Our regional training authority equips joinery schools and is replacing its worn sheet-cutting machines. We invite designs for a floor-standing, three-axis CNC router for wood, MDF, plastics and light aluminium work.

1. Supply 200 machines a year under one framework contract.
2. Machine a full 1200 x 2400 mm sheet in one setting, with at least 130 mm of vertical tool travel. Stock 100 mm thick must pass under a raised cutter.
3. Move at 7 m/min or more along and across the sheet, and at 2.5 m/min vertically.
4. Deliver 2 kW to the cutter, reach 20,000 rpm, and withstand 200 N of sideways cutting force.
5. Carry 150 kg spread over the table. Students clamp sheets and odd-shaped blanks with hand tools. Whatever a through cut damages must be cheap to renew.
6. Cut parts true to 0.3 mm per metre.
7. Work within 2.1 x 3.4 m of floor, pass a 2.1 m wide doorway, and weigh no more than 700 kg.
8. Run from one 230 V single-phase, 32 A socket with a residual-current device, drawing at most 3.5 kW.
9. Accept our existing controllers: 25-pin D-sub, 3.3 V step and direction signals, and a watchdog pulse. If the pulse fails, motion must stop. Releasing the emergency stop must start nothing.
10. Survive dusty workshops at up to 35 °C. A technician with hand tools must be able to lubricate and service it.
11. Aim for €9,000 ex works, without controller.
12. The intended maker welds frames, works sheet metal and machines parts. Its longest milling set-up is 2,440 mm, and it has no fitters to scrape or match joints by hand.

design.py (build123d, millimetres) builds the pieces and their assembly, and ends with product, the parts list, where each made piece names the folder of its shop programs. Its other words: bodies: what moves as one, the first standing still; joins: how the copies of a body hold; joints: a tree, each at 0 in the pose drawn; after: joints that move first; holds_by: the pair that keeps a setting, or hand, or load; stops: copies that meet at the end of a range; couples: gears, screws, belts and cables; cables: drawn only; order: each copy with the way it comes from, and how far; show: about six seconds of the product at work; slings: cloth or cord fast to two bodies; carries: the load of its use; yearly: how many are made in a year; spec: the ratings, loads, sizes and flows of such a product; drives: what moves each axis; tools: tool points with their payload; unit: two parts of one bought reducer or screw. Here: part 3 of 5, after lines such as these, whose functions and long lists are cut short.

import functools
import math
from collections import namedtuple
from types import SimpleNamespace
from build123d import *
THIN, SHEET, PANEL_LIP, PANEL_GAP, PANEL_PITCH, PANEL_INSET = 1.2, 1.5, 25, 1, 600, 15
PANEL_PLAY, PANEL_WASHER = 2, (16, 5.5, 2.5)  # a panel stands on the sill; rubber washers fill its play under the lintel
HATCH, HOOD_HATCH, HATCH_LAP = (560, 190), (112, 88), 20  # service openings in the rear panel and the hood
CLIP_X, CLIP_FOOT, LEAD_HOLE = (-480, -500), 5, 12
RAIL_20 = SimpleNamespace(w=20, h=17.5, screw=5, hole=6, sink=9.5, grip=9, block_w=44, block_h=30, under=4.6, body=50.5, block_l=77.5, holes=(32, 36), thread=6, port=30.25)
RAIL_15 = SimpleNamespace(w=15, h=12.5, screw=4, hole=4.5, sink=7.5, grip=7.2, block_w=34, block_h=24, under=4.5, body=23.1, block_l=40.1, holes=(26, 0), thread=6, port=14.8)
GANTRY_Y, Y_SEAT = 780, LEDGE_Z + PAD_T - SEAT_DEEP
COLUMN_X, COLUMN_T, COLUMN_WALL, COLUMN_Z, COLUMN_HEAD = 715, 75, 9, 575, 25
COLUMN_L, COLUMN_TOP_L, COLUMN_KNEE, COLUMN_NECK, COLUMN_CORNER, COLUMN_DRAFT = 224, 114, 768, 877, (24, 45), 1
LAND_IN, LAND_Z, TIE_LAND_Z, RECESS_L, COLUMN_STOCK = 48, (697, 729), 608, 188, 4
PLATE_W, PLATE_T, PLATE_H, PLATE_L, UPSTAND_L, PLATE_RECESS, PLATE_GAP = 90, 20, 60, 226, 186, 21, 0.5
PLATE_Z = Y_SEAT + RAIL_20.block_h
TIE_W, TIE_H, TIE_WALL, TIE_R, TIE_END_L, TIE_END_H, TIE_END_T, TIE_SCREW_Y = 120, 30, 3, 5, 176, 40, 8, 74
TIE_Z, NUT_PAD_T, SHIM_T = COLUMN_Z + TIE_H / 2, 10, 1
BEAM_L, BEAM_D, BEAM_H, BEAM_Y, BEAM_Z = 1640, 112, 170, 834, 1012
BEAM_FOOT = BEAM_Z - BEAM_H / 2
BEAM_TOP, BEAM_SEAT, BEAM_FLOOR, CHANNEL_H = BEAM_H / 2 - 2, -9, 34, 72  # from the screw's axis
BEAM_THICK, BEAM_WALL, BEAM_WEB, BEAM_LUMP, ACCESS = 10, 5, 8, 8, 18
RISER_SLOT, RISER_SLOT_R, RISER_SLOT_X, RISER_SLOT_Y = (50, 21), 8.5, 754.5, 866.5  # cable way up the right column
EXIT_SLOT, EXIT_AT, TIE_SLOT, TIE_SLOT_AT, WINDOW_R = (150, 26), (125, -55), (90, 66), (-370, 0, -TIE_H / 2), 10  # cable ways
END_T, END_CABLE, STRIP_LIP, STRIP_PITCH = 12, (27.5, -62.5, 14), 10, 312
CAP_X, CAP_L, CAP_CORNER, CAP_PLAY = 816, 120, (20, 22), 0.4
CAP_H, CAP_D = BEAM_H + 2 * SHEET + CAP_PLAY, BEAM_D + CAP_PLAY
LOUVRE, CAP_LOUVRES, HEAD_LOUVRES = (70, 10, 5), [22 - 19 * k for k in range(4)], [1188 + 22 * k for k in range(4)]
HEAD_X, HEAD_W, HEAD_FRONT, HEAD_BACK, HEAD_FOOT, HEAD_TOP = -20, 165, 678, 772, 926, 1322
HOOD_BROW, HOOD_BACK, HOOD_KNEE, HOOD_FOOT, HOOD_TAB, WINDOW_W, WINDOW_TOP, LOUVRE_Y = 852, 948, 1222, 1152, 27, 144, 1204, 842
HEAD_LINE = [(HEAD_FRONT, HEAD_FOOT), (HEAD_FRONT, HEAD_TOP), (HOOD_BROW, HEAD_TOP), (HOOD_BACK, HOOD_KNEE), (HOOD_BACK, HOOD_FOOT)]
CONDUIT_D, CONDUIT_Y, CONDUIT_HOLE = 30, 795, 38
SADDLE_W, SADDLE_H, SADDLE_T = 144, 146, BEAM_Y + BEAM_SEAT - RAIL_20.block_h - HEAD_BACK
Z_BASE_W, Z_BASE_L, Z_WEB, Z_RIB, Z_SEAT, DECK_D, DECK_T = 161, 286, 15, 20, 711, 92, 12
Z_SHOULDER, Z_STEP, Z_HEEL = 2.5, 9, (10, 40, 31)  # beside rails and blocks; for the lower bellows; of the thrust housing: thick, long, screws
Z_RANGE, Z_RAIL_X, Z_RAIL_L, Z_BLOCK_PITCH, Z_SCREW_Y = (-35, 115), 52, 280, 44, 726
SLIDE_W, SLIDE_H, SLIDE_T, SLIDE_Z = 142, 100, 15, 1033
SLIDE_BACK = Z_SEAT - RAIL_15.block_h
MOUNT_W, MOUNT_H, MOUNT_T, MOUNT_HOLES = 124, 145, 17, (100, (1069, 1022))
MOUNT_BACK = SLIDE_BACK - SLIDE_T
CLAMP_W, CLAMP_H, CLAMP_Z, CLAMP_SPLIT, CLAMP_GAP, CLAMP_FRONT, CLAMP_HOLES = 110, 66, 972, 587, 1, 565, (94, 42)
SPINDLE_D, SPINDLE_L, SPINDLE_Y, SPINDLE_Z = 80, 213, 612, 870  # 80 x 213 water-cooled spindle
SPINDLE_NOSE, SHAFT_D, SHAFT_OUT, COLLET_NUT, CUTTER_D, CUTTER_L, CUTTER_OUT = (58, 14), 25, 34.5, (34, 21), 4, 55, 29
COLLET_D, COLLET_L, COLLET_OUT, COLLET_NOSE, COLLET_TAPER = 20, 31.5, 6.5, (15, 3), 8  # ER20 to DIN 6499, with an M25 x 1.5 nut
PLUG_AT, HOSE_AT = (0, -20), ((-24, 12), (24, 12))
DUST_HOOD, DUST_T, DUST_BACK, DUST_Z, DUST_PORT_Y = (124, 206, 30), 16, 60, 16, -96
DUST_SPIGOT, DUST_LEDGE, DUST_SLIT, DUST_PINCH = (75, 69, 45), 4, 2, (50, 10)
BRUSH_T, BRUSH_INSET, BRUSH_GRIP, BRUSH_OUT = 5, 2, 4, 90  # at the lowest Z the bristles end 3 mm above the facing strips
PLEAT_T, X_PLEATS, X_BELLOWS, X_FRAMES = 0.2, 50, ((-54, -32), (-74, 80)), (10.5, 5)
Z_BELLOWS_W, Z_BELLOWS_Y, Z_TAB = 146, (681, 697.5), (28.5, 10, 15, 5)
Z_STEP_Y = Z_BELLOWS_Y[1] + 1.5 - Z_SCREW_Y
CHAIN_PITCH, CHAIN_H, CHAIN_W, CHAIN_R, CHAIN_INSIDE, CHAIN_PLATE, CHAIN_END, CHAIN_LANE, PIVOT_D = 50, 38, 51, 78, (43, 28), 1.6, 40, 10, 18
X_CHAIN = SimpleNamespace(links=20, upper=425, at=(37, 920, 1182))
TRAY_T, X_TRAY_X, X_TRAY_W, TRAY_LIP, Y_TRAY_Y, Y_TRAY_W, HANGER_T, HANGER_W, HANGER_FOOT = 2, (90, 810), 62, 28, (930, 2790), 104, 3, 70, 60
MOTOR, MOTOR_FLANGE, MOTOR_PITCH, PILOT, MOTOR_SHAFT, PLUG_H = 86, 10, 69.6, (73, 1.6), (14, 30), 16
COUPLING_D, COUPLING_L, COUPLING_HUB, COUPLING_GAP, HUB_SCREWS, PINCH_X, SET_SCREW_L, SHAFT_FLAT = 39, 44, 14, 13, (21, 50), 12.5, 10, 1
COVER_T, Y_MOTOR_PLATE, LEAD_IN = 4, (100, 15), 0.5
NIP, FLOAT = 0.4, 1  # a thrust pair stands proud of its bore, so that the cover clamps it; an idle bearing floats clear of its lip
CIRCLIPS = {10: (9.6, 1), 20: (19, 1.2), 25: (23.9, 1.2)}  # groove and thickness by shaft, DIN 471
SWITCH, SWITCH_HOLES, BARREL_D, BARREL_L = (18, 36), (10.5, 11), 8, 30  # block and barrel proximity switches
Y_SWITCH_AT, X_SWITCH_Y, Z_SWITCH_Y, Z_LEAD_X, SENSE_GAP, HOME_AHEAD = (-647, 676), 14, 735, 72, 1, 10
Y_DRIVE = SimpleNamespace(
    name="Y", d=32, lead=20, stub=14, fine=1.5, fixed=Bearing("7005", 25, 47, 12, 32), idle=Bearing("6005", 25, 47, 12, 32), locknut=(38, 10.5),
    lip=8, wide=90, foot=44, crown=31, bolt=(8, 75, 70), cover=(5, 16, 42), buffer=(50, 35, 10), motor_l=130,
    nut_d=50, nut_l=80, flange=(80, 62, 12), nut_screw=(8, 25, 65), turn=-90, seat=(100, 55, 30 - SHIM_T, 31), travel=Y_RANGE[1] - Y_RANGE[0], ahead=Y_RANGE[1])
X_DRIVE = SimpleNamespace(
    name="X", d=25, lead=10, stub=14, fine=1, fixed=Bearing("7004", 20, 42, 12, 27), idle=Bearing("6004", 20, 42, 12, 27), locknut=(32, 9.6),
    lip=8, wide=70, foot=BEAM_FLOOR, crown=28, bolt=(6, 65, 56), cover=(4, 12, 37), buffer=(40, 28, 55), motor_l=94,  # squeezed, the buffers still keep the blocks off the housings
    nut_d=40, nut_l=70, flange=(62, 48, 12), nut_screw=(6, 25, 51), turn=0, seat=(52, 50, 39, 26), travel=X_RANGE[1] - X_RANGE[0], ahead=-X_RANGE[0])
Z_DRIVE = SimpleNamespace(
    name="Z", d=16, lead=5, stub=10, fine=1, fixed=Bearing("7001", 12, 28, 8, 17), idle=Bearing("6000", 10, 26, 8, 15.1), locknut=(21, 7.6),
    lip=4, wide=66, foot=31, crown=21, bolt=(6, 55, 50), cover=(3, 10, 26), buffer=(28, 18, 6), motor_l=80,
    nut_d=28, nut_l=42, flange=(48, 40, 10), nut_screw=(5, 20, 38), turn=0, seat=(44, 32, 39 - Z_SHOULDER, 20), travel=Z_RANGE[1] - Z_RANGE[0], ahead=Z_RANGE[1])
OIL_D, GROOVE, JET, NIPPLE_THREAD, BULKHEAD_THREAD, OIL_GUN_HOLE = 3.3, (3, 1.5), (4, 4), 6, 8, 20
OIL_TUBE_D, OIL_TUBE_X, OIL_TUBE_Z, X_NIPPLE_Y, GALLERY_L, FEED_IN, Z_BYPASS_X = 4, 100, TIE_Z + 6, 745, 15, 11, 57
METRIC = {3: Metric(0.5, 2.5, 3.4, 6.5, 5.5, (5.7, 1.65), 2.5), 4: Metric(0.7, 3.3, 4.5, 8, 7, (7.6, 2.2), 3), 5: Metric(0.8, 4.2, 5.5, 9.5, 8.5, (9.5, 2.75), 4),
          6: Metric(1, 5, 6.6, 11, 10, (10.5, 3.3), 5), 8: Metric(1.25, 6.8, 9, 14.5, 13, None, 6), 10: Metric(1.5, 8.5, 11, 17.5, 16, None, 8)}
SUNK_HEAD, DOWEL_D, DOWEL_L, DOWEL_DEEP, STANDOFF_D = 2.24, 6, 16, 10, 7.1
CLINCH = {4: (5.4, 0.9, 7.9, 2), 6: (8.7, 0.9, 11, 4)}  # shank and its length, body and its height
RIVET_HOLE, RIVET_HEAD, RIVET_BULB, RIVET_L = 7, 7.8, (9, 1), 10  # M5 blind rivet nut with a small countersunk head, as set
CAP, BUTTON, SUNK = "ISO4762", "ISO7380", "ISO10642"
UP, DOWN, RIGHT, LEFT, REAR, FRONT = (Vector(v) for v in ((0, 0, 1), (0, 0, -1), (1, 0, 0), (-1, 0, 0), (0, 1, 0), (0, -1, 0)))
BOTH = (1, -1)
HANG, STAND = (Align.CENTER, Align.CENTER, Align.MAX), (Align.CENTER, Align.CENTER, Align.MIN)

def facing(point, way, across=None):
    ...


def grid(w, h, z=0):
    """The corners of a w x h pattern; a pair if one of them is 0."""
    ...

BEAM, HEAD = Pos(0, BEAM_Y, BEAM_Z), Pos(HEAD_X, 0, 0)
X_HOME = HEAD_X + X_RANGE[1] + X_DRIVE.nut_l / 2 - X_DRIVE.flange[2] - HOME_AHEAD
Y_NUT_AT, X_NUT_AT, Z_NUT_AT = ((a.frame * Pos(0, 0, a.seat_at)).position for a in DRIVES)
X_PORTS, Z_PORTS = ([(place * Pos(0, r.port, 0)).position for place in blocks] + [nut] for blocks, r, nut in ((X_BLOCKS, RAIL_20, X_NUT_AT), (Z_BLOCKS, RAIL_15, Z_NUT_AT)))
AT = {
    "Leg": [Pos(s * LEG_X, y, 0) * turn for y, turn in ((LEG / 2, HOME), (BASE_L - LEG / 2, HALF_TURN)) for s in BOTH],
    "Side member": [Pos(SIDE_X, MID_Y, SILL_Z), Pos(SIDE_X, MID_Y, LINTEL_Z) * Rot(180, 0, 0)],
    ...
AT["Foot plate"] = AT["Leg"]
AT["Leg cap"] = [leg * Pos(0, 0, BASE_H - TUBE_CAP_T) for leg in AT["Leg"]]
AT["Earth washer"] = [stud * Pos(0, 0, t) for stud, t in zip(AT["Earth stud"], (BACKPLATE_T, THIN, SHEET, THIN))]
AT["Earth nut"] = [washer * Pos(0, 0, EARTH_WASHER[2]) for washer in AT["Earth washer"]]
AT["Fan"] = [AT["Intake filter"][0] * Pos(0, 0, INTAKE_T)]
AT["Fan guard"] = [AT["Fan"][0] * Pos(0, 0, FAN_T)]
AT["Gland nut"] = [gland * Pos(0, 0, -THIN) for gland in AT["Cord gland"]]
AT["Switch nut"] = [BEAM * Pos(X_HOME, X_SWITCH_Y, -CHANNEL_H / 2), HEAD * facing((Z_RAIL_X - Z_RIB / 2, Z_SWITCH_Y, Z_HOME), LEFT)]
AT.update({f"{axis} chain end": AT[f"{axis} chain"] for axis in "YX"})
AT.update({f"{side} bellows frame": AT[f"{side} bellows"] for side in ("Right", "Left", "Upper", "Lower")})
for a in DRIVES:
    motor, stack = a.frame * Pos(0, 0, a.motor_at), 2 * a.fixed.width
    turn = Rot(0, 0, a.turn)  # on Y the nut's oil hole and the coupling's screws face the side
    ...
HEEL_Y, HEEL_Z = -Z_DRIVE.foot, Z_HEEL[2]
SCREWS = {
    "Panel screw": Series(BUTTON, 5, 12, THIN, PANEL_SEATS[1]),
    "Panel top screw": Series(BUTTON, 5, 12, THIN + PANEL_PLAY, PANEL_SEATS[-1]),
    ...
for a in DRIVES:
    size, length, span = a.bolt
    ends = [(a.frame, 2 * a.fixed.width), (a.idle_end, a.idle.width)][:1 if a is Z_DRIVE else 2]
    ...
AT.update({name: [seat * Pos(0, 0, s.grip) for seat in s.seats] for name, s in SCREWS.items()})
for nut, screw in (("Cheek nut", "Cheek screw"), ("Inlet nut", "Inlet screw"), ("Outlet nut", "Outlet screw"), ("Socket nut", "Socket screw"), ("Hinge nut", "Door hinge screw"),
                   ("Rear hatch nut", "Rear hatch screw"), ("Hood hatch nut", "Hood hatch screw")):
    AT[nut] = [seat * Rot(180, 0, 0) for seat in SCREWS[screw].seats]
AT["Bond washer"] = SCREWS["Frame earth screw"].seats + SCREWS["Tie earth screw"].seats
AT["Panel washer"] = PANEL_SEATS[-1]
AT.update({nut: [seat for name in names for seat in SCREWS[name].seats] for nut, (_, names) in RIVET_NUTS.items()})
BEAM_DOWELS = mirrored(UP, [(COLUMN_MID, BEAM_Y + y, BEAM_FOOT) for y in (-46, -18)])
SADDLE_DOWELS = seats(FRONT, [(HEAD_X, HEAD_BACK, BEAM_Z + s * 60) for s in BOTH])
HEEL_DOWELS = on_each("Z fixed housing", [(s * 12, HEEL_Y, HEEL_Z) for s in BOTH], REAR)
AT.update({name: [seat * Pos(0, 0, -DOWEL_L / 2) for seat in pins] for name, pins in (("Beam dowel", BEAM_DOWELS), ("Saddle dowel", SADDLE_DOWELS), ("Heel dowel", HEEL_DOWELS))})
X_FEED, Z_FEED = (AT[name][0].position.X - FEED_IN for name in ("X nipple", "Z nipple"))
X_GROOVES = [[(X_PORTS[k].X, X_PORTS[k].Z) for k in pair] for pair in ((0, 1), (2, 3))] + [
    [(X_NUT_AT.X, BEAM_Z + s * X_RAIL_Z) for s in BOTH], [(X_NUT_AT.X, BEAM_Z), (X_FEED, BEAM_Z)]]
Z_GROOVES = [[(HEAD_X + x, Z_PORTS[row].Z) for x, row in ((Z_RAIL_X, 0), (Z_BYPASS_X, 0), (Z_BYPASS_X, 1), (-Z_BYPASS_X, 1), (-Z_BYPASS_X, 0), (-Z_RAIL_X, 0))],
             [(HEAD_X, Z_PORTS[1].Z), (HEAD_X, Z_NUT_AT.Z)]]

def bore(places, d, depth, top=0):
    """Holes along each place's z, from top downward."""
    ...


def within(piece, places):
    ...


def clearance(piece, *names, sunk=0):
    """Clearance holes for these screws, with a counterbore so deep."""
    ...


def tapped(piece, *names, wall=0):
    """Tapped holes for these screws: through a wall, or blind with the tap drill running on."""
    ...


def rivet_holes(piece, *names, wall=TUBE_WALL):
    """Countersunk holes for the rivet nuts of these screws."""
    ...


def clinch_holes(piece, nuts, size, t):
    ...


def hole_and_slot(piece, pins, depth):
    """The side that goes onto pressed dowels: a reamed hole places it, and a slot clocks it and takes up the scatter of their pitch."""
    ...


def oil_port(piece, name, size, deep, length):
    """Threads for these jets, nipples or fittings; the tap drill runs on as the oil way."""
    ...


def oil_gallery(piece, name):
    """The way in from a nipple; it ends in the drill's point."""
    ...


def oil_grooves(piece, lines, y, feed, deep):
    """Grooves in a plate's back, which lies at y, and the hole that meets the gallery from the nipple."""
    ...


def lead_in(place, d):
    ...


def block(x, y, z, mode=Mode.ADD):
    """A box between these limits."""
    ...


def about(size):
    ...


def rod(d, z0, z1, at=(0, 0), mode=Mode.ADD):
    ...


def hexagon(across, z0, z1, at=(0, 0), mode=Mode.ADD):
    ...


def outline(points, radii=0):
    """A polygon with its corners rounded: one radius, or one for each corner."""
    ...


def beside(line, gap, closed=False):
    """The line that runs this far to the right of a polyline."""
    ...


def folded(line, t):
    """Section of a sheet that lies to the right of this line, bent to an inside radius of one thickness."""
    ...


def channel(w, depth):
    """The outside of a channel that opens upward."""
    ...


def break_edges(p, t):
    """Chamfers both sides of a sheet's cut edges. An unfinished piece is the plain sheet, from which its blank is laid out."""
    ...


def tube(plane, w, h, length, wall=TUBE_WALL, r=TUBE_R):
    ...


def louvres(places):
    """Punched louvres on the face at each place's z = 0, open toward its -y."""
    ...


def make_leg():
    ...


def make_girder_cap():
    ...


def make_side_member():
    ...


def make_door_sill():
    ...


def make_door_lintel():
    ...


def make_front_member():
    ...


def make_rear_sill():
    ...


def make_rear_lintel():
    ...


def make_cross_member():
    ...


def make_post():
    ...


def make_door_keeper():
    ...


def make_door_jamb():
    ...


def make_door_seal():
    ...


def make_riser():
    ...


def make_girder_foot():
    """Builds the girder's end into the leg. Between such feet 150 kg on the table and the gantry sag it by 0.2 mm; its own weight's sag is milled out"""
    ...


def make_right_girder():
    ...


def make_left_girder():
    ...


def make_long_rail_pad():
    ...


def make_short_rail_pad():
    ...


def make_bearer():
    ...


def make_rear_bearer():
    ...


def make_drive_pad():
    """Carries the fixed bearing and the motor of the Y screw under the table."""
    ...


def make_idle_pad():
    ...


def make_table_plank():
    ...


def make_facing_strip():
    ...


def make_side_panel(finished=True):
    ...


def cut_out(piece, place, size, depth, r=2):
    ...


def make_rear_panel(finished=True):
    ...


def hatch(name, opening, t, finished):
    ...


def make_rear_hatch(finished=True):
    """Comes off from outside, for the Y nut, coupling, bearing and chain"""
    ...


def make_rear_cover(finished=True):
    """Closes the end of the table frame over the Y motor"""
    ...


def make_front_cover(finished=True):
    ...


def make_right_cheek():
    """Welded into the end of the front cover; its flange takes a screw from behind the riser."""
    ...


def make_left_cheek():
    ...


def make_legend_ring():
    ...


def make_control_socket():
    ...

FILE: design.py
def nut_housing(a):
    name, (w, length, foot, crown) = f"{a.name} nut housing", a.seat
    with BuildPart() as p:
        block(about(w), (-crown, foot), about(length))
        rod(a.nut_d, *about(length), mode=Mode.SUBTRACT)
        lead_in(facing((0, 0, -length / 2), DOWN), a.nut_d + 2 * LEAD_IN)
        tapped(name, f"{a.name} nut screw")
        if a is Y_DRIVE:
            clearance(name, "Y seat screw", sunk=9)
            oil_port(name, "Y oil fitting", NIPPLE_THREAD, 8, w / 2)
        else:
            tapped(name, f"{a.name} seat screw")
            bore([facing((0, foot, 0), REAR)], OIL_D, foot)
    return p.part


def bearing_housing(a, name, bearing, stack, float_gap=0):
    """A pedestal whose bore ends on a lip; a floating bearing stands clear of that lip."""
    block(about(a.wide), (-a.foot, a.crown), (-a.lip, stack))
    rod(bearing.outside, -float_gap, stack, mode=Mode.SUBTRACT)
    rod(bearing.outside - 7, -a.lip, 0, mode=Mode.SUBTRACT)
    lead_in(Pos(0, 0, stack), bearing.outside + 2 * LEAD_IN)
    clearance(name, f"{a.name} housing screw", sunk=a.bolt[0] + 1)


def fixed_housing(a):
    with BuildPart() as p:
        bearing_housing(a, f"{a.name} fixed housing", a.fixed, 2 * a.fixed.width - NIP)
        tapped(f"{a.name} fixed housing", f"{a.name} cover screw")
    return p.part


def idle_housing(a):
    with BuildPart() as p:
        bearing_housing(a, f"{a.name} idle housing", a.idle, a.idle.width, 2 * FLOAT)
    return p.part


def bearing_cover(a):
    with BuildPart() as p:
        with BuildSketch():
            RectangleRounded(*[a.cover[2] + 3 * a.cover[0] + 1] * 2, 5)
            Circle(a.locknut[0] / 2 + 1, mode=Mode.SUBTRACT)
        extrude(amount=COVER_T)
        clearance(f"{a.name} bearing cover", f"{a.name} cover screw")
    return p.part


def ring(outside, inside, t):
    with BuildPart() as p:
        with BuildSketch():
            Circle(outside / 2)
            Circle(inside / 2, mode=Mode.SUBTRACT)
        extrude(amount=t)
    return p.part


def inner_ring(b):
    return ring(b.ring, b.bore, b.width)


def outer_ring(b):
    return ring(b.outside, b.ring + 0.6, b.width)


def locknut(a):
    across, t = a.locknut
    with BuildPart() as p:
        rod(across, 1, t)
        rod(a.fixed.ring, 0, 1)
        rod(a.fixed.bore, 0, t, mode=Mode.SUBTRACT)
        with Locations((0, 0, t / 2)), PolarLocations(across / 2, 4):
            Box(4, 4, t, mode=Mode.SUBTRACT)
    return p.part


def circlip(a):
    groove, t = CIRCLIPS[a.idle.bore]
    with BuildPart() as p:
        rod(a.idle.bore + 4, 0, t)
        rod(groove, 0, t, mode=Mode.SUBTRACT)
        block((0, a.idle.bore), about(3), (0, t), Mode.SUBTRACT)
    return p.part


def coupling(a):
    """Flexible coupling. A pinch screw draws each slit hub shut on its shaft and carries the torque; a set screw on the flat backs it up."""
    near, far = -COUPLING_GAP, -COUPLING_GAP - COUPLING_L
    flexure = near - COUPLING_HUB, far + COUPLING_HUB
    with BuildPart() as p:
        rod(COUPLING_D, near, far)
        chamfer(p.edges().filter_by(GeomType.CIRCLE), 1)
        rod(MOTOR_SHAFT[0], near, flexure[0], mode=Mode.SUBTRACT)
        rod(MOTOR_SHAFT[0] + 1, *flexure, mode=Mode.SUBTRACT)
        rod(a.stub, flexure[1], far, mode=Mode.SUBTRACT)
        for k in range(5):
            cut = flexure[0] + k * (flexure[1] - flexure[0] + 1) / 4
            block((0, COUPLING_D * (-1) ** k), about(COUPLING_D), (cut - 1, cut), Mode.SUBTRACT)
        for hub in zip((near, far), flexure):
            block((0, COUPLING_D), about(1), hub, Mode.SUBTRACT)
        bore([facing((0, COUPLING_D / 2, -z), REAR) for z in HUB_SCREWS], 5, COUPLING_D / 2)
        clearance(f"{a.name} coupling", f"{a.name} pinch screw", sunk=COUPLING_D / 2)
        tapped(f"{a.name} coupling", f"{a.name} pinch screw", wall=COUPLING_D / 2)
    return p.part


def stepper(a):
    with BuildPart() as p:
        with BuildSketch():
            RectangleRounded(MOTOR, MOTOR, 6)
        extrude(amount=MOTOR_FLANGE)
        with BuildSketch() as stack:
            Rectangle(MOTOR, MOTOR)
            chamfer(stack.vertices(), 25)
        extrude(amount=a.motor_l)
        rod(PILOT[0] - 0.04, 0, -PILOT[1])
        block((0, MOTOR / 2 + PLUG_H), about(PLUG_H), (a.motor_l - 24, a.motor_l - 6))  # keyed four-pin plug
        rod(MOTOR_SHAFT[0] + 0.08, -PILOT[1], a.motor_l - 10, mode=Mode.SUBTRACT)
        rod(52.4, 14, a.motor_l - 20, mode=Mode.SUBTRACT)
        clearance(f"{a.name} motor", f"{a.name} motor screw")
    return p.part


def stepper_rotor(a):
    d, out = MOTOR_SHAFT
    with BuildPart() as p:
        rod(d, -out, a.motor_l - 10.1)
        chamfer(p.edges().sort_by(Axis.Z)[0], LEAD_IN)
        rod(52, 14.1, a.motor_l - 20.1)
        block(about(d), (d / 2 - SHAFT_FLAT, d), (-out, -5), Mode.SUBTRACT)
    return p.part


def motor_seat(name, a, t):
    """Pilot bore and tapped holes for a stepper on a plate of this thickness."""
    bore(within(name, AT[f"{a.name} motor"]), PILOT[0], t)
    lead_in(within(name, AT[f"{a.name} motor"])[0], PILOT[0] + 2 * LEAD_IN)
    tapped(name, f"{a.name} motor screw", wall=t)


def make_y_motor_plate():
    with BuildPart() as p:
        block(about(Y_MOTOR_PLATE[0]), (-Y_DRIVE.foot, Y_DRIVE.foot), (-Y_MOTOR_PLATE[1], 0))
        motor_seat("Y motor plate", Y_DRIVE, Y_MOTOR_PLATE[1])
        tapped("Y motor plate", "Y plate screw")
    return p.part


def make_y_fixed_housing():
    return fixed_housing(Y_DRIVE)


def make_x_fixed_housing():
    return fixed_housing(X_DRIVE)


def make_z_fixed_housing():
    """Its heel takes two more screws against tipping, and two dowels; the slot of the second lies across the thrust."""
    a = Z_DRIVE
    with BuildPart() as p:
        add(fixed_housing(a))
        block(about(a.wide), (HEEL_Y, HEEL_Y + Z_HEEL[0]), (2 * a.fixed.width - NIP, Z_HEEL[1]))
        clearance("Z fixed housing", "Z heel screw")
        hole_and_slot("Z fixed housing", HEEL_DOWELS, Z_HEEL[0])
    return p.part


def make_y_idle_housing():
    return idle_housing(Y_DRIVE)


def make_x_idle_housing():
    return idle_housing(X_DRIVE)


def make_y_nut_housing():
    return nut_housing(Y_DRIVE)


def make_x_nut_housing():
    return nut_housing(X_DRIVE)


def make_z_nut_housing():
    return nut_housing(Z_DRIVE)


def make_y_bearing_cover():
    return bearing_cover(Y_DRIVE)


def make_x_bearing_cover():
    return bearing_cover(X_DRIVE)


def make_z_bearing_cover():
    return bearing_cover(Z_DRIVE)


# ---------------------------------------------------------------- gantry


def make_cross_tie():
    """Joins the columns under the table and carries the cables to the right one. A cut of 200 N bends it by 0.01 to 0.04 mm"""
    with BuildPart() as p:
        tube(Plane.YZ, TIE_W, TIE_H, 2 * (COLUMN_X - TIE_END_T), TIE_WALL, TIE_R)
        cut_out("Cross tie", AT["Edge trim"][0], TIE_SLOT, TIE_WALL, WINDOW_R)
        rivet_holes("Cross tie", "Hanger screw", "Tie earth screw", wall=TIE_WALL)
        bore([Pos(OIL_TUBE_X, Y_NUT_AT.Y - GANTRY_Y, TIE_H / 2)], 9, TIE_WALL)  # for the oil tube
    return p.part


def make_tie_end():
    """Both are faced after welding, to the width between the columns that the beam's dowels give."""
    with BuildPart() as p:
        with BuildSketch():
            RectangleRounded(TIE_END_L, TIE_END_H, 3)
            with Locations((0, -2)):
                RectangleRounded(2 * LAND_IN, 18, 4, mode=Mode.SUBTRACT)
        extrude(amount=TIE_END_T)
        clearance("Tie end", "Tie screw")
    return p.part


def make_nut_pad():
    with BuildPart() as p:
        Box(Y_DRIVE.seat[0], Y_DRIVE.seat[1], NUT_PAD_T, align=STAND)
        tapped("Nut pad", "Y seat screw", wall=NUT_PAD_T)
    return p.part


def make_nut_shim():
    """Picked from 0.5 to 1.5 thick, so that the nut runs at the height of the screw's bearings"""
    with BuildPart() as p:
        Box(Y_DRIVE.seat[0], Y_DRIVE.seat[1], SHIM_T, align=STAND)
        clearance("Nut shim", "Y seat screw")
    return p.part


def column_outline(top):
    """The cranked outline, clockwise, as (y, z), with y from the middle of the foot and z from the floor."""
    half, (cut_y, cut_z) = COLUMN_L / 2, COLUMN_CORNER
    neck = half - COLUMN_TOP_L
    return [(half, top), (half, COLUMN_Z + cut_z), (half - cut_y, COLUMN_Z), (cut_y - half, COLUMN_Z), (-half, COLUMN_Z + cut_z), (-half, COLUMN_KNEE), (neck, COLUMN_NECK), (neck, top)]


def column_hollow():
    """The hollow leaves lands for the tie, the block plate and the cover's screws, and a thick head under the beam."""
    wall, roof = beside(column_outline(BEAM_FOOT), COLUMN_WALL, closed=True), BEAM_FOOT - COLUMN_HEAD
    side, neck, floor = wall[0][0], wall[-1][0], wall[2][1]
    lands = [(side, 776), (side - 8, 776), (side - 8, LAND_Z[1]), (LAND_IN, LAND_Z[1]), (LAND_IN, LAND_Z[0]), (side, LAND_Z[0]), (side, TIE_LAND_Z + 16), (side - 16, TIE_LAND_Z), (LAND_IN, TIE_LAND_Z), (LAND_IN, floor)]
    knee = (8 - side, wall[5][1] + 8)
    return [(side, roof)] + lands + [(-y, z) for y, z in lands[:1:-1]] + [knee, wall[6], (neck, roof)]


def drafted(points, depth, lean):
    """A prism from the casting's parting face along +x, whose sides lean in by this angle."""
    loft([Plane.YZ.offset(x) * outline(beside(points, x * math.tan(math.radians(lean)), closed=True)) for x in (-COLUMN_STOCK, depth)], ruled=True)


def column_body():
    """The casting's outside, with stock on the inner face and on the head."""
    with BuildPart() as p:
        drafted(column_outline(BEAM_FOOT + COLUMN_STOCK + 1), COLUMN_T, COLUMN_DRAFT)
    return p.part


def column_core():
    with BuildPart() as p:
        drafted(column_hollow(), COLUMN_T - COLUMN_WALL, 1.5 * COLUMN_DRAFT)
        fillet([e for e in p.edges() if e.center().X > 0], 3)
    return p.part


def column(right):
    body, core = column_body(), column_core()
    with BuildPart() as p:
        add(body)
        add(core, mode=Mode.SUBTRACT)
        block((0, COLUMN_T), about(2 * COLUMN_L), (COLUMN_Z - 1, BEAM_FOOT), Mode.INTERSECT)
        block((0, PLATE_RECESS), about(RECESS_L), (LAND_Z[0] - 20, LAND_Z[1] + 20), Mode.SUBTRACT)
        tapped("Right column", "Tie screw", "Column screw", "Column cover screw")
        tapped("Right column", "Beam front screw", "Beam rear screw", wall=COLUMN_HEAD + 3)
        bore(within("Right column", BEAM_DOWELS), DOWEL_D, DOWEL_DEEP)
        if right:
            bore(within("Right column", AT["Column nipple"]), BULKHEAD_THREAD, COLUMN_WALL)
            cut_out("Right column", Pos(RISER_SLOT_X, RISER_SLOT_Y, BEAM_FOOT), RISER_SLOT, COLUMN_HEAD + 3, RISER_SLOT_R)
    return p.part


def make_right_column():
    return column(True)


def make_left_column():
    right = column(False)
    with BuildPart() as p:
        add(mirror(right, Plane.YZ, mode=Mode.PRIVATE))
    return p.part


def make_right_column_cover(finished=True):
    rim, foot = column_outline(BEAM_FOOT - 1), PLATE_Z + PLATE_T + 1
    with BuildPart() as p:
        extrude(Plane.YZ * outline([rim[0], (rim[0][0], foot), (rim[4][0], foot), *rim[5:]], 2), THIN)
        if finished:
            break_edges(p, THIN)
        clearance("Right column cover", "Column cover screw")
    return p.part


def make_left_column_cover(finished=True):
    with BuildPart() as p:
        add(make_right_column_cover(finished))
        bore(within("Left column cover", AT["Column grommet"]), LEAD_HOLE, THIN)  # for the lead of the Y switch
    return p.part


def make_block_plate():
    """An angle: its foot lies on two guide blocks, its upstand in the column."""
    with BuildPart() as p:
        block((-PLATE_W, -PLATE_RECESS - PLATE_GAP), about(PLATE_L), (0, PLATE_T))
        block((-PLATE_W, 0), about(UPSTAND_L), (0, PLATE_T))
        block((-PLATE_T, 0), about(UPSTAND_L), (0, PLATE_H))
        clearance("Block plate", "Y block screw", sunk=5.5)
        clearance("Block plate", "Column screw", sunk=9)
        bore([AT["Block plate"][1].inverse() * seat for seat in SCREWS["Y switch screw"].seats], 3, PLATE_T)
    return p.part


def beam_section(stock=0):
    """Outline and cells about the screw's axis: two boxes carry the rails, and the screw lies in the channel between them."""
    back, foot, lip, seat, floor = BEAM_D / 2, -BEAM_H / 2, CHANNEL_H / 2, BEAM_SEAT - stock, BEAM_FLOOR - stock
    rim = [(-back, foot), (back, foot), (back, BEAM_TOP), (seat, BEAM_TOP), (seat, lip), (floor, lip), (floor, -lip), (seat, -lip), (seat, foot + BEAM_THICK), (-back, foot + BEAM_THICK)]
    near, far = BEAM_SEAT + BEAM_THICK, back - BEAM_WALL
    cells = [[(near, s * (lip + BEAM_WALL)), (far, s * (lip + BEAM_WALL)), (far, s * 69), (far - BEAM_LUMP, s * 69), (far - BEAM_LUMP, end), (near, end)]
             for s, end in ((1, BEAM_TOP - BEAM_WALL), (-1, foot + BEAM_THICK))]
    return rim, cells + [[(BEAM_FLOOR + BEAM_WEB, -lip), (far, -lip), (far, lip), (BEAM_FLOOR + BEAM_WEB, lip)]]


def make_beam():
    rim, cells = beam_section()
    with BuildPart() as p:
        extrude(Plane.YZ * outline(rim), BEAM_L / 2, both=True)
        for cell in cells:
            extrude(Plane.YZ * outline(cell), BEAM_L / 2, both=True, mode=Mode.SUBTRACT)
        tapped("Beam", "X rail screw", wall=BEAM_THICK)
        tapped("Beam", "X housing screw", wall=BEAM_WEB)
        tapped("Beam", "X tray screw", wall=BEAM_WALL)
        tapped("Beam", "End plate screw", "Top strip screw")
        clearance("Beam", "Beam front screw", "Beam rear screw")
        with Locations(*within("Beam", AT["Beam front screw"])):
            Cone(5, 5 * SUNK_HEAD, 5 * SUNK_HEAD - 5, align=HANG, mode=Mode.SUBTRACT)
        bore(within("Beam", AT["Beam rear screw"]), ACCESS, BEAM_H - 2 * BEAM_THICK, BEAM_H - BEAM_THICK)
        hole_and_slot("Beam", BEAM_DOWELS, BEAM_THICK)
        bore(within("Beam", AT["Switch nut"][:1]), BARREL_D, BEAM_WALL)
        bore([facing((X_HOME, X_SWITCH_Y, -BEAM_H / 2), DOWN)], LEAD_HOLE, BEAM_THICK)  # the X switch goes in from below
        cut_out("Beam", facing((RISER_SLOT_X, RISER_SLOT_Y, BEAM_FOOT), DOWN, RIGHT), RISER_SLOT, BEAM_THICK, RISER_SLOT_R)
        cut_out("Beam", BEAM * facing((EXIT_AT[0], BEAM_D / 2, EXIT_AT[1]), REAR, RIGHT), EXIT_SLOT, BEAM_WALL, WINDOW_R)
    return p.part


def make_beam_end_plate():
    """Both ends take the same plate; the left one carries the X motor."""
    left = AT["Beam end plate"][1].inverse() * AT["X motor"][0]
    with BuildPart() as p:
        block((0, END_T), about(BEAM_D), about(BEAM_H))
        bore([left], PILOT[0], END_T)
        lead_in(left, PILOT[0] + 2 * LEAD_IN)
        bore([left * Pos(point) for point in grid(MOTOR_PITCH, MOTOR_PITCH)], 5, END_T)
        bore([facing((0, *END_CABLE[:2]), LEFT)], END_CABLE[2], END_T)
        clearance("Beam end plate", "End plate screw", "Bellows end screw")
        tapped("Beam end plate", "Cap screw")
    return p.part


def make_top_strip(finished=True):
    top = BEAM_TOP + SHEET
    with BuildPart() as p:
        extrude(Plane.YZ * folded([(-BEAM_D / 2, top - STRIP_LIP), (-BEAM_D / 2, top), (BEAM_D / 2, top)], SHEET), CAP_X - 1, both=True)
        if finished:
            break_edges(p, SHEET)
        clearance("Top strip", "Top strip screw")
    return p.part


def cap_line():
    cut_x, cut_z = CAP_CORNER
    return [(0, CAP_H / 2), (CAP_L - cut_x, CAP_H / 2), (CAP_L, CAP_H / 2 - cut_z), (CAP_L, cut_z - CAP_H / 2), (CAP_L - cut_x, -CAP_H / 2), (0, -CAP_H / 2)]


CAP_LOUVRE_AT = [facing((CAP_L, 0, z), RIGHT, REAR) for z in CAP_LOUVRES]


def make_cap_shell(formed=True):
    with BuildPart() as p:
        extrude(Plane.XZ * folded(cap_line(), SHEET), CAP_D / 2, both=True)
        clearance("Cap shell", "Cap screw")
        if formed:
            louvres(CAP_LOUVRE_AT)
    return p.part


def make_cap_back():
    with BuildPart() as p:
        extrude(Plane.XZ * outline(cap_line(), [0] + [2 * SHEET] * 4 + [0]), SHEET)
    return p.part


def make_cap_face():
    with BuildPart() as p:
        add(make_cap_back())
        clearance("Cap face", "Cap screw")
    return p.part


def pleats(start, end, front, back, count):
    """Zigzag of a pleated cover from start to end, as (along, depth)."""
    step = (end - start) / (2 * count)
    fold = PLEAT_T * math.hypot(step, back - front) / step
    line = [(start + k * step, front if k % 2 else back - fold) for k in range(2 * count + 1)]
    return outline(line + [(along, depth + fold) for along, depth in line[::-1]])

def x_bellows(name, side):
    (front, back), (low, high) = X_BELLOWS
    inner, outer = X_FRAMES
    length = BEAM_L / 2 - SADDLE_W / 2 - side * HEAD_X
    with BuildPart() as p:
        extrude(Plane.XY.offset(low) * pleats(inner, length - outer, front, back, X_PLEATS), high - low)
        block((inner, inner + PLEAT_T), (front, back), (low, high))
        block((length - outer, length), (front, back), (low, high))
        if side < 0:
            mirror(about=Plane.YZ, mode=Mode.REPLACE)
        tapped(name, "Bellows end screw", wall=outer)
    return p.part


def x_bellows_frame(name, side):
    """The end of the bellows that is screwed to the carriage."""
    inner = X_FRAMES[0]
    with BuildPart() as p:
        block((0, side * inner), (HEAD_BACK - BEAM_Y, BEAM_SEAT - RAIL_20.block_h - 0.5), about(SADDLE_H))
        block((side * (inner - 2), side * inner), *X_BELLOWS)
        tapped(name, "Bellows head screw", wall=12)
    return p.part


def z_bellows(name, length, count, frame):
    front, back = (y - SLIDE_BACK for y in Z_BELLOWS_Y)
    with BuildPart() as p:
        extrude(Plane((0, 0, 0), x_dir=UP, z_dir=LEFT) * pleats(2, length - frame, front, back, count), Z_BELLOWS_W / 2, both=True)
        block(about(Z_BELLOWS_W), (front, back), (2, 2 + PLEAT_T))
        block(about(Z_BELLOWS_W), (front, back), (length - frame, length))
        tapped(name, "Bellows top screw", "Bellows foot screw", wall=frame)
    return p.part


def z_bellows_frame(name):
    """Two tabs are screwed to the back of the slide."""
    tab_x, tab_w, tab_l, tab_t = Z_TAB
    with BuildPart() as p:
        block(about(Z_BELLOWS_W), [y - SLIDE_BACK for y in Z_BELLOWS_Y], (0, 2))
        for s in BOTH:
            block((s * tab_x - tab_w / 2, s * tab_x + tab_w / 2), (Z_SHOULDER, Z_SHOULDER + tab_t), (-tab_l, 0))
        tapped(name, "Bellows tab screw", wall=tab_t)
    return p.part


def chain_pivot(chain, run):
    """Where the chain is, this far from its moving end, as (along, up)."""
    turn = min(max((run - chain.upper) / CHAIN_R, 0), math.pi)
    along = min(run, chain.upper) + CHAIN_R * math.sin(turn) - max(run - chain.upper - math.pi * CHAIN_R, 0)
    return Vector(along, CHAIN_R * (math.cos(turn) - 1))


def chain_links(chain):
    pivots = [chain_pivot(chain, k * CHAIN_PITCH) for k in range(chain.links + 1)]
    return pivots, [(Pos((a + b) / 2) * Rot(0, 0, math.degrees(math.atan2((b - a).Y, (b - a).X))), (b - a).length) for a, b in zip(pivots, pivots[1:])]


def side_plates(links, outer):
    for s in BOTH:
        with BuildSketch(Plane.XZ.offset(s * (CHAIN_INSIDE[0] / 2 + outer * (CHAIN_PLATE + 0.2)))) as plates:
            for place, length in links:
                with Locations(place):
                    SlotCenterToCenter(length, CHAIN_H - 0.4)
        extrude(plates.sketch, s * CHAIN_PLATE)


def end_link(pivot):
    """A closed link with a comb, to whose teeth the cables are tied."""
    with Locations((pivot.X, 0, pivot.Y)):
        Box(CHAIN_END, CHAIN_W, CHAIN_H)
        Box(CHAIN_END, *CHAIN_INSIDE, mode=Mode.SUBTRACT)
        with Locations((-CHAIN_END / 2, 0, -CHAIN_INSIDE[1] / 2)), GridLocations(0, CHAIN_LANE, 1, 4):
            Box(14, CHAIN_LANE / 2, 3, align=(Align.MAX, Align.CENTER, Align.MAX))


def drag_chain(name, chain):
    """Nylon cable chain: inner and outer side plates on pivots, two crossbars a link, and the closed link that is screwed to the tray."""
    pivots, links = chain_links(chain)
    with BuildPart() as p:
        side_plates(links[1::2], False)
        side_plates(links[2::2], True)
        for s in BOTH:
            with BuildSketch(Plane.XZ.offset(s * CHAIN_INSIDE[0] / 2)), Locations(*pivots[1:]):
                Circle(PIVOT_D / 2)
            extrude(amount=s * (CHAIN_W - CHAIN_INSIDE[0]) / 2)
        for start, reach in ((1, CHAIN_PLATE / 2), (2, 1.5 * CHAIN_PLATE)):
            with BuildSketch(Plane.XZ), Locations(*[place for place, _ in links[start::2]]), GridLocations(0, CHAIN_H - CHAIN_PLATE - 1, 1, 2):
                Rectangle(12, CHAIN_PLATE)
            extrude(amount=CHAIN_INSIDE[0] / 2 + reach, both=True)
        end_link(pivots[-1])
        tapped(name, f"{name} screw", wall=(CHAIN_H - CHAIN_INSIDE[1]) / 2)
    return p.part


def chain_end(name, chain, screws, foot=0):
    """The link at the moving end: its eyes snap over the first pivots."""
    pivots, links = chain_links(chain)
    with BuildPart() as p:
        side_plates(links[:1], True)
        end_link(pivots[0])
        with Locations((CHAIN_PITCH, 0, 0)):
            Cylinder(PIVOT_D / 2, CHAIN_W, rotation=(90, 0, 0), mode=Mode.SUBTRACT)
        if foot:
            block(about(CHAIN_END), about(CHAIN_INSIDE[0]), (foot, -CHAIN_H / 2))
        tapped(name, screws, wall=(-foot or CHAIN_H / 2) - CHAIN_INSIDE[1] / 2)
    return p.part


def make_y_tray():
    with BuildPart() as p:
        extrude(Plane.XZ * folded(channel(Y_TRAY_W, TRAY_LIP), TRAY_T), (Y_TRAY_Y[1] - Y_TRAY_Y[0]) / 2, both=True)
        clearance("Y tray", "Y tray screw", "Y chain screw")
    return p.part


def make_x_tray(finished=True):
    with BuildPart() as p:
        extrude(Plane.YZ * folded([(0, -TRAY_LIP), (0, 0), (X_TRAY_W - TRAY_T, 0), (X_TRAY_W - TRAY_T, TRAY_LIP)], TRAY_T), (X_TRAY_X[1] - X_TRAY_X[0]) / 2, both=True)
        if finished:
            break_edges(p, TRAY_T)
        clearance("X tray", "X tray screw", "X chain screw")
    return p.part


def make_chain_hanger():
    rise = COLUMN_Z + TIE_H - 2 - AT["Chain hanger"][0].position.Z
    with BuildPart() as p:
        extrude(Plane.YZ * folded([(HANGER_FOOT, 0), (0, 0), (0, rise)], HANGER_T), HANGER_W / 2, both=True)
        clearance("Chain hanger", "Hanger screw", "Hanger chain screw")
    return p.part


# ---------------------------------------------------------------- carriage and head


def make_saddle():
    with BuildPart() as p:
        block(about(SADDLE_W), (0, SADDLE_T), about(SADDLE_H))
        clearance("Saddle", "X block screw", sunk=8.5)
        clearance("Saddle", "X seat screw", sunk=7)
        tapped("Saddle", "Z base screw", wall=SADDLE_T)
        bore(within("Saddle", SADDLE_DOWELS), DOWEL_D, DOWEL_DEEP)
        oil_port("Saddle", "X jet", JET[0], JET[1] + 2, SADDLE_T)
    return p.part


def z_base_section(stock=0):
    """A web with two ribs that carry the rails clear of the screw."""
    rib, inner, outer = Z_SEAT - Z_SHOULDER - HEAD_BACK, Z_RAIL_X - Z_RIB / 2, Z_RAIL_X + Z_RIB / 2
    half = [(Z_BASE_W / 2, stock), (Z_BASE_W / 2, -Z_WEB), (outer, -Z_WEB), (outer, rib), (inner, rib), (inner, -Z_WEB - stock)]
    return half + [(-x, y) for x, y in half[::-1]]


def make_z_base():
    seat = Z_SEAT - HEAD_BACK
    with BuildPart() as p:
        extrude(outline(z_base_section()), Z_BASE_L)
        for s in BOTH:
            block((s * (Z_RAIL_X - RAIL_15.w / 2), s * Z_BASE_W / 2), (seat - Z_SHOULDER, seat), (0, Z_BASE_L), Mode.SUBTRACT)
        clearance("Z base", "Z base screw", sunk=8.5)
        clearance("Z base", "Bellows head screw")
        tapped("Z base", "Z housing screw", "Z heel screw", "Head screw", wall=Z_WEB)
        tapped("Z base", "Z rail screw", "Z foot screw", "Z deck screw")
        hole_and_slot("Z base", SADDLE_DOWELS, DOWEL_DEEP)  # blind on both sides, so the dowels cannot walk out
        bore(within("Z base", HEEL_DOWELS), DOWEL_D, DOWEL_DEEP)
        bore(within("Z base", AT["Switch nut"][1:]), BARREL_D, Z_RIB)
        oil_gallery("Z base", "X nipple")
        oil_grooves("Z base", X_GROOVES, HEAD_BACK, (X_FEED, BEAM_Z), HEAD_BACK - X_NIPPLE_Y)
    return p.part


def make_z_foot_plate():
    """Closes the head below and holds the lower bearing of the Z screw."""
    b = Z_DRIVE.idle
    with BuildPart() as p:
        Box(Z_BASE_W, DECK_D, DECK_T, align=STAND)
        rod(b.outside, 0, b.width + FLOAT, mode=Mode.SUBTRACT)  # H7: the outer ring floats
        rod(b.outside - 7, 0, DECK_T, mode=Mode.SUBTRACT)
        lead_in(facing((0, 0, 0), DOWN), b.outside + 2 * LEAD_IN)
        clearance("Z foot plate", "Z foot screw", sunk=6.5)
        block(about(Z_BASE_W), (-DECK_D / 2, Z_STEP_Y), (DECK_T - Z_STEP, DECK_T), Mode.SUBTRACT)
        clearance("Z foot plate", "Bellows foot screw")
    return p.part


def make_z_motor_plate():
    with BuildPart() as p:
        Box(Z_BASE_W, DECK_D, DECK_T, align=STAND)
        motor_seat("Z motor plate", Z_DRIVE, DECK_T)
        clearance("Z motor plate", "Z deck screw", "Bellows top screw")
        bore([Pos(Z_LEAD_X, Z_SWITCH_Y - Z_SCREW_Y, DECK_T)], 7, DECK_T)  # for the lead of the Z switch
    return p.part


def make_head_shell(finished=True):
    """Front, top and hood in one strip."""
    with BuildPart() as p:
        extrude(Plane.YZ * folded(HEAD_LINE, SHEET), HEAD_W / 2 - SHEET, both=True)
        block(about(WINDOW_W), (HEAD_FRONT, HEAD_FRONT + SHEET), (HEAD_FOOT, WINDOW_TOP), Mode.SUBTRACT)
        bore([Pos(0, CONDUIT_Y, HEAD_TOP)], CONDUIT_HOLE, SHEET)
        cut_out("Head shell", AT["Hood hatch"][0], HOOD_HATCH, SHEET, WINDOW_R)
        if finished:
            break_edges(p, SHEET)
        clinch_holes("Head shell", "Hood hatch nut", 4, SHEET)
    return p.part


def make_hood_hatch(finished=True):
    """Behind it a hand reaches the Z motor's plug, the chain's comb and the grommet"""
    return hatch("Hood hatch", HOOD_HATCH, SHEET, finished)


def make_hood_floor():
    """Welded into the hood; its tab is screwed to the Z base."""
    line = [(HOOD_BACK - SHEET, HOOD_FOOT), (HEAD_BACK + SHEET, HOOD_FOOT), (HEAD_BACK + SHEET, HOOD_FOOT - HOOD_TAB)]
    with BuildPart() as p:
        extrude(Plane.YZ * folded(line, SHEET), HEAD_W / 2 - SHEET, both=True)
        clearance("Hood floor", "Head screw", "Hood chain screw")
    return p.part


def head_louvres(side):
    return [facing((side * SHEET, LOUVRE_Y, z), (side, 0, 0), (0, side, 0)) for z in HEAD_LOUVRES]


def head_side(side, finished):
    back, sill, jamb = HEAD_BACK - 0.5, X_CHAIN.at[2] + CHAIN_H / 2 + 2, X_CHAIN.at[1] - CHAIN_W / 2 - 2
    corner = [(HOOD_BACK, sill), (jamb, sill), (jamb, HOOD_FOOT)] if side > 0 else HEAD_LINE[-1:]  # the chain enters on the right
    with BuildPart() as p:
        extrude(Plane.YZ * outline(HEAD_LINE[:-1] + corner + [(back, HOOD_FOOT), (back, HEAD_FOOT)]), side * SHEET)
        if side > 0:
            bore([facing((SHEET, X_NIPPLE_Y, BEAM_Z), RIGHT)], OIL_GUN_HOLE, SHEET)
        if finished:
            break_edges(p, SHEET)
            louvres(head_louvres(side))
    return p.part


def make_right_head_side(finished=True):
    return head_side(1, finished)


def make_left_head_side(finished=True):
    return head_side(-1, finished)


def make_slide():
    """A land on its back fills the room between the blocks, so that a side cut cannot turn it on them"""
    with BuildPart() as p:
        block(about(SLIDE_W), (-SLIDE_T, 0), about(SLIDE_H))
        block(about(2 * Z_RAIL_X - RAIL_15.block_w), (0, Z_SHOULDER), about(SLIDE_H))
        clearance("Slide", "Z block screw", sunk=4.5)
        clearance("Slide", "Z seat screw", sunk=8)
        clearance("Slide", "Bellows tab screw", sunk=6)
        tapped("Slide", "Mount screw", wall=SLIDE_T)
        oil_port("Slide", "Z jet", JET[0], JET[1] + 2, SLIDE_T + Z_SHOULDER)
    return p.part


def make_mount_plate():
    with BuildPart() as p:
        block(about(MOUNT_W), (-MOUNT_T, 0), about(MOUNT_H))
        clearance("Mount plate", "Mount screw", sunk=6)
        clearance("Mount plate", "Clamp foot screw", sunk=6.5)
        oil_gallery("Mount plate", "Z nipple")
        oil_grooves("Mount plate", Z_GROOVES, MOUNT_BACK, (Z_FEED, Z_PORTS[1].Z), MOUNT_T / 2)
    return p.part


def make_spindle_clamp():
    with BuildPart() as p:
        block(about(CLAMP_W), (CLAMP_SPLIT - SPINDLE_Y, MOUNT_BACK - MOUNT_T - SPINDLE_Y), about(CLAMP_H))
        rod(SPINDLE_D, *about(CLAMP_H), mode=Mode.SUBTRACT)  # 80 H7
        lead_in(Pos(0, 0, CLAMP_H / 2), SPINDLE_D + 2 * LEAD_IN)
        tapped("Spindle clamp", "Clamp foot screw", "Clamp screw")
    return p.part


def make_clamp_cap():
    with BuildPart() as p:
        block(about(CLAMP_W), (CLAMP_FRONT - SPINDLE_Y, CLAMP_SPLIT - CLAMP_GAP - SPINDLE_Y), about(CLAMP_H))
        rod(SPINDLE_D, *about(CLAMP_H), mode=Mode.SUBTRACT)
        clearance("Clamp cap", "Clamp screw", sunk=6)
    return p.part


def dust_plan(inset):
    """The dust hood's outline, drawn in by this much."""
    w, length, r = DUST_HOOD
    with BuildSketch() as sketch, Locations((0, DUST_BACK - length / 2)):
        RectangleRounded(w - 2 * inset, length - 2 * inset, r - inset)
    return sketch.sketch


def make_dust_hood():
    """Pinched round the spindle's case; the brush sits in its groove, and the workshop's hose goes on its spigot"""
    outside, inside, _ = DUST_SPIGOT
    with BuildPart() as p:
        extrude(dust_plan(0), DUST_T)
        extrude(dust_plan(BRUSH_INSET), BRUSH_GRIP, mode=Mode.SUBTRACT)
        extrude(dust_plan(BRUSH_INSET + BRUSH_T), BRUSH_GRIP)
        rod(SPINDLE_D, 0, DUST_T, mode=Mode.SUBTRACT)
        rod(inside, 0, DUST_T, (0, DUST_PORT_Y), Mode.SUBTRACT)
        rod(outside, DUST_LEDGE, DUST_T, (0, DUST_PORT_Y), Mode.SUBTRACT)
        block(about(DUST_SLIT), (SPINDLE_D / 2 - 1, DUST_BACK), (0, DUST_T), Mode.SUBTRACT)
        clearance("Dust hood", "Dust hood screw", sunk=45)
        tapped("Dust hood", "Dust hood screw")
    return p.part


def make_dust_brush():
    """A strip brush bent to a closed skirt; its bristles are drawn as one wall"""
    foot = Plane.XY.offset(-BRUSH_OUT)
    with BuildPart() as p:
        extrude(foot * dust_plan(BRUSH_INSET), BRUSH_OUT + BRUSH_GRIP)
        extrude(foot * dust_plan(BRUSH_INSET + BRUSH_T), BRUSH_OUT + BRUSH_GRIP, mode=Mode.SUBTRACT)
    return p.part


def make_spindle():
    """Stator case with its front dust cover, fluted top cap, four-pin plug and two hose fittings."""
    nose_d, nose_l = SPINDLE_NOSE
    with BuildPart() as p:
        rod(SPINDLE_D, 0, SPINDLE_L)
        chamfer(p.edges().filter_by(GeomType.CIRCLE), 2)
        rod(nose_d, 0, -nose_l)
        chamfer(p.edges().filter_by(GeomType.CIRCLE).sort_by(Axis.Z)[0], 3)
        with BuildSketch(Plane.XY.offset(SPINDLE_L - 32)):
            Circle(SPINDLE_D / 2)
            Circle(SPINDLE_D / 2 - 0.5, mode=Mode.SUBTRACT)
        extrude(amount=1, mode=Mode.SUBTRACT)
        with Locations((0, 0, SPINDLE_L - 15)), PolarLocations(SPINDLE_D / 2 + 2, 12):
            Cylinder(3, 30, mode=Mode.SUBTRACT)
        for d, top in ((24, 14), (20, 40), (15, 52)):
            rod(d, SPINDLE_L, SPINDLE_L + top, PLUG_AT)
        for at in HOSE_AT:
            hexagon(12, SPINDLE_L, SPINDLE_L + 6, at)
            rod(12, SPINDLE_L, SPINDLE_L + 22, at)
        rod(SHAFT_D + 0.08, -nose_l, SPINDLE_L - 40, mode=Mode.SUBTRACT)
        rod(36.4, 50, SPINDLE_L - 70, mode=Mode.SUBTRACT)
    return p.part


def taper(z):
    """The radius of the collet's cone, this far into the shaft."""
    return COLLET_D / 2 - z * math.tan(math.radians(COLLET_TAPER))


def make_spindle_shaft():
    tip = -SPINDLE_NOSE[1] - SHAFT_OUT
    with BuildPart() as p:
        rod(SHAFT_D, tip, SPINDLE_L - 40.1)
        rod(36, 50.1, SPINDLE_L - 70.1)
        for s in BOTH:
            block((s * 10.5, s * SHAFT_D), about(SHAFT_D), (tip + 20, tip + 30), Mode.SUBTRACT)  # spanner flats
        with Locations((0, 0, tip)):
            Cone(COLLET_D / 2, taper(COLLET_L - 4), COLLET_L - 4, align=STAND, mode=Mode.SUBTRACT)  # ER20 seat
    return p.part


def make_collet():
    head, tail = COLLET_NOSE[1] - COLLET_OUT, COLLET_L - COLLET_OUT
    with BuildPart() as p:
        with Locations((0, 0, head)):
            Cone(taper(head), taper(tail), tail - head, align=STAND)
        rod(COLLET_NOSE[0] - 0.2, head, -COLLET_OUT)
        rod(CUTTER_D - 0.02, -COLLET_OUT, tail, mode=Mode.SUBTRACT)  # the jaws close on the shank
        for turn in (0, 60, 120):
            Box(COLLET_D + 2, 0.5, 36, rotation=(0, 0, turn), mode=Mode.SUBTRACT)
    return p.part


def make_collet_nut():
    across, length = COLLET_NUT
    with BuildPart() as p:
        rod(across, -COLLET_OUT, length - COLLET_OUT)
        chamfer(p.edges().filter_by(GeomType.CIRCLE), 1.5)
        with Locations((0, 0, -COLLET_OUT)), PolarLocations(across / 2, 6):
            Box(4, 5, 16, mode=Mode.SUBTRACT)
        rod(SHAFT_D, COLLET_NOSE[1] - COLLET_OUT, length, mode=Mode.SUBTRACT)
        rod(COLLET_NOSE[0], -COLLET_OUT, 0, mode=Mode.SUBTRACT)
    return p.part


def make_cutter():
    """Half-round engraving bit, ground to a point."""
    tip = -COLLET_OUT - CUTTER_OUT
    with BuildPart() as p:
        rod(CUTTER_D, tip + CUTTER_L, tip + 8)
        with Locations((0, 0, tip)):
            Cone(0.2, CUTTER_D / 2, 8, align=STAND)
        block((0, CUTTER_D), about(CUTTER_D), (tip, tip + 10), Mode.SUBTRACT)
    return p.part


# ---------------------------------------------------------------- standard parts


@functools.cache
def screw(head, size, length):
    m = METRIC[size]
    with BuildPart() as p:
        rod(size, 0, -length)
        chamfer(p.edges().sort_by(Axis.Z)[0], min(0.12 * size, 0.6))
        if head == CAP:
            rod(m.cap, 0, size)
            chamfer(p.edges().sort_by(Axis.Z)[-1], size / 10)
            hexagon(m.socket, size, 0.45 * size, mode=Mode.SUBTRACT)
        elif head == BUTTON:
            across, high = m.button
            rod(across, 0, high)
            fillet(p.edges().sort_by(Axis.Z)[-1], 0.85 * high)
            hexagon(0.6 * size, high, 0.4 * high, mode=Mode.SUBTRACT)
        else:
            Cone(size / 2, size * SUNK_HEAD / 2, size * (SUNK_HEAD - 1) / 2, align=HANG)
            hexagon(0.6 * size, 0, -0.44 * size, mode=Mode.SUBTRACT)
    return p.part


def set_screw():
    with BuildPart() as p:
        rod(5, 0, -SET_SCREW_L)
        chamfer(p.edges().sort_by(Axis.Z)[0], 0.6)
        hexagon(2.5, 0, -3, mode=Mode.SUBTRACT)
    return p.part


def rivet_nut(wall):
    bulb_d, bulb_t = RIVET_BULB
    with BuildPart() as p:
        rod(RIVET_HOLE, 0, -RIVET_L)
        Cone(RIVET_HOLE / 2, RIVET_HEAD / 2, (RIVET_HEAD - RIVET_HOLE) / 2, align=HANG)
        rod(bulb_d, -wall, -wall - bulb_t)
        rod(METRIC[5].clear, 0, -wall - bulb_t, mode=Mode.SUBTRACT)
        rod(5, 0, -RIVET_L, mode=Mode.SUBTRACT)
    return p.part


def hex_nut(size, across, t):
    with BuildPart() as p:
        hexagon(across, 0, t)
        rod(size, 0, t, mode=Mode.SUBTRACT)
    return p.part


def clinch_nut(size):
    shank, sunk, across, t = CLINCH[size]
    with BuildPart() as p:
        rod(across, 0, t)
        rod(shank, 0, -sunk)
        rod(size, -sunk, t, mode=Mode.SUBTRACT)
    return p.part


def pin(d, length, ends):
    with BuildPart() as p:
        rod(d, 0, length)
        chamfer(p.edges().filter_by(GeomType.CIRCLE).sort_by(Axis.Z)[-ends:], 0.6)
    return p.part


def placed(name, piece):
    return [place * piece for place in AT[name]]


def screws(name):
    return placed(name, screw(*SCREWS[name][:3]))


if __name__ == "__main__":
    assembly = Compound(children=[
        *placed("Leg", make_leg()),  # Leg
        *placed("Side member", make_side_member()),  # Side member
        *placed("Door sill", make_door_sill()),  # Door sill
        *placed("Door lintel", make_door_lintel()),  # Door lintel
        *placed("Post", make_post()),  # Post
        *placed("Front member", make_front_member()),  # Front member
        *placed("Rear sill", make_rear_sill()),  # Rear sill
        *placed("Rear lintel", make_rear_lintel()),  # Rear lintel
        *placed("Cross member", make_cross_member()),  # Cross member
        *placed("Door keeper", make_door_keeper()),  # Door keeper
        *placed("Door jamb", make_door_jamb()),  # Door jamb
        *placed("Door seal", make_door_seal()),  # Door seal
        *placed("Riser", make_riser()),  # Riser
        *placed("Girder foot", make_girder_foot()),  # Girder foot
        *placed("Right girder", make_right_girder()),  # Right girder
        *placed("Left girder", make_left_girder()),  # Left girder
        *placed("Girder cap", make_girder_cap()),  # Girder cap
        *placed("Long rail pad", make_long_rail_pad()),  # Long rail pad
        *placed("Short rail pad", make_short_rail_pad()),  # Short rail pad
        *placed("Bearer", make_bearer()),  # Bearer
        *placed("Rear bearer", make_rear_bearer()),  # Rear bearer
        *placed("Drive pad", make_drive_pad()),  # Drive pad
        *placed("Idle pad", make_idle_pad()),  # Idle pad
        *placed("Table plank", make_table_plank()),  # Table plank
        *placed("Facing strip", make_facing_strip()),  # Facing strip
        *placed("Side panel", make_side_panel()),  # Side panel
        *placed("Rear panel", make_rear_panel()),  # Rear panel
        *placed("Panel washer", ring(*PANEL_WASHER)),  # Panel washer
        *placed("Rear hatch", make_rear_hatch()),  # Rear hatch
        *placed("Control socket", make_control_socket()),  # Control socket
        *placed("Rear cover", make_rear_cover()),  # Rear cover
        *placed("Front cover", make_front_cover()),  # Front cover
        *placed("Right cheek", make_right_cheek()),  # Right cheek
        *placed("Left cheek", make_left_cheek()),  # Left cheek
        *placed("Legend ring", make_legend_ring()),  # Legend ring
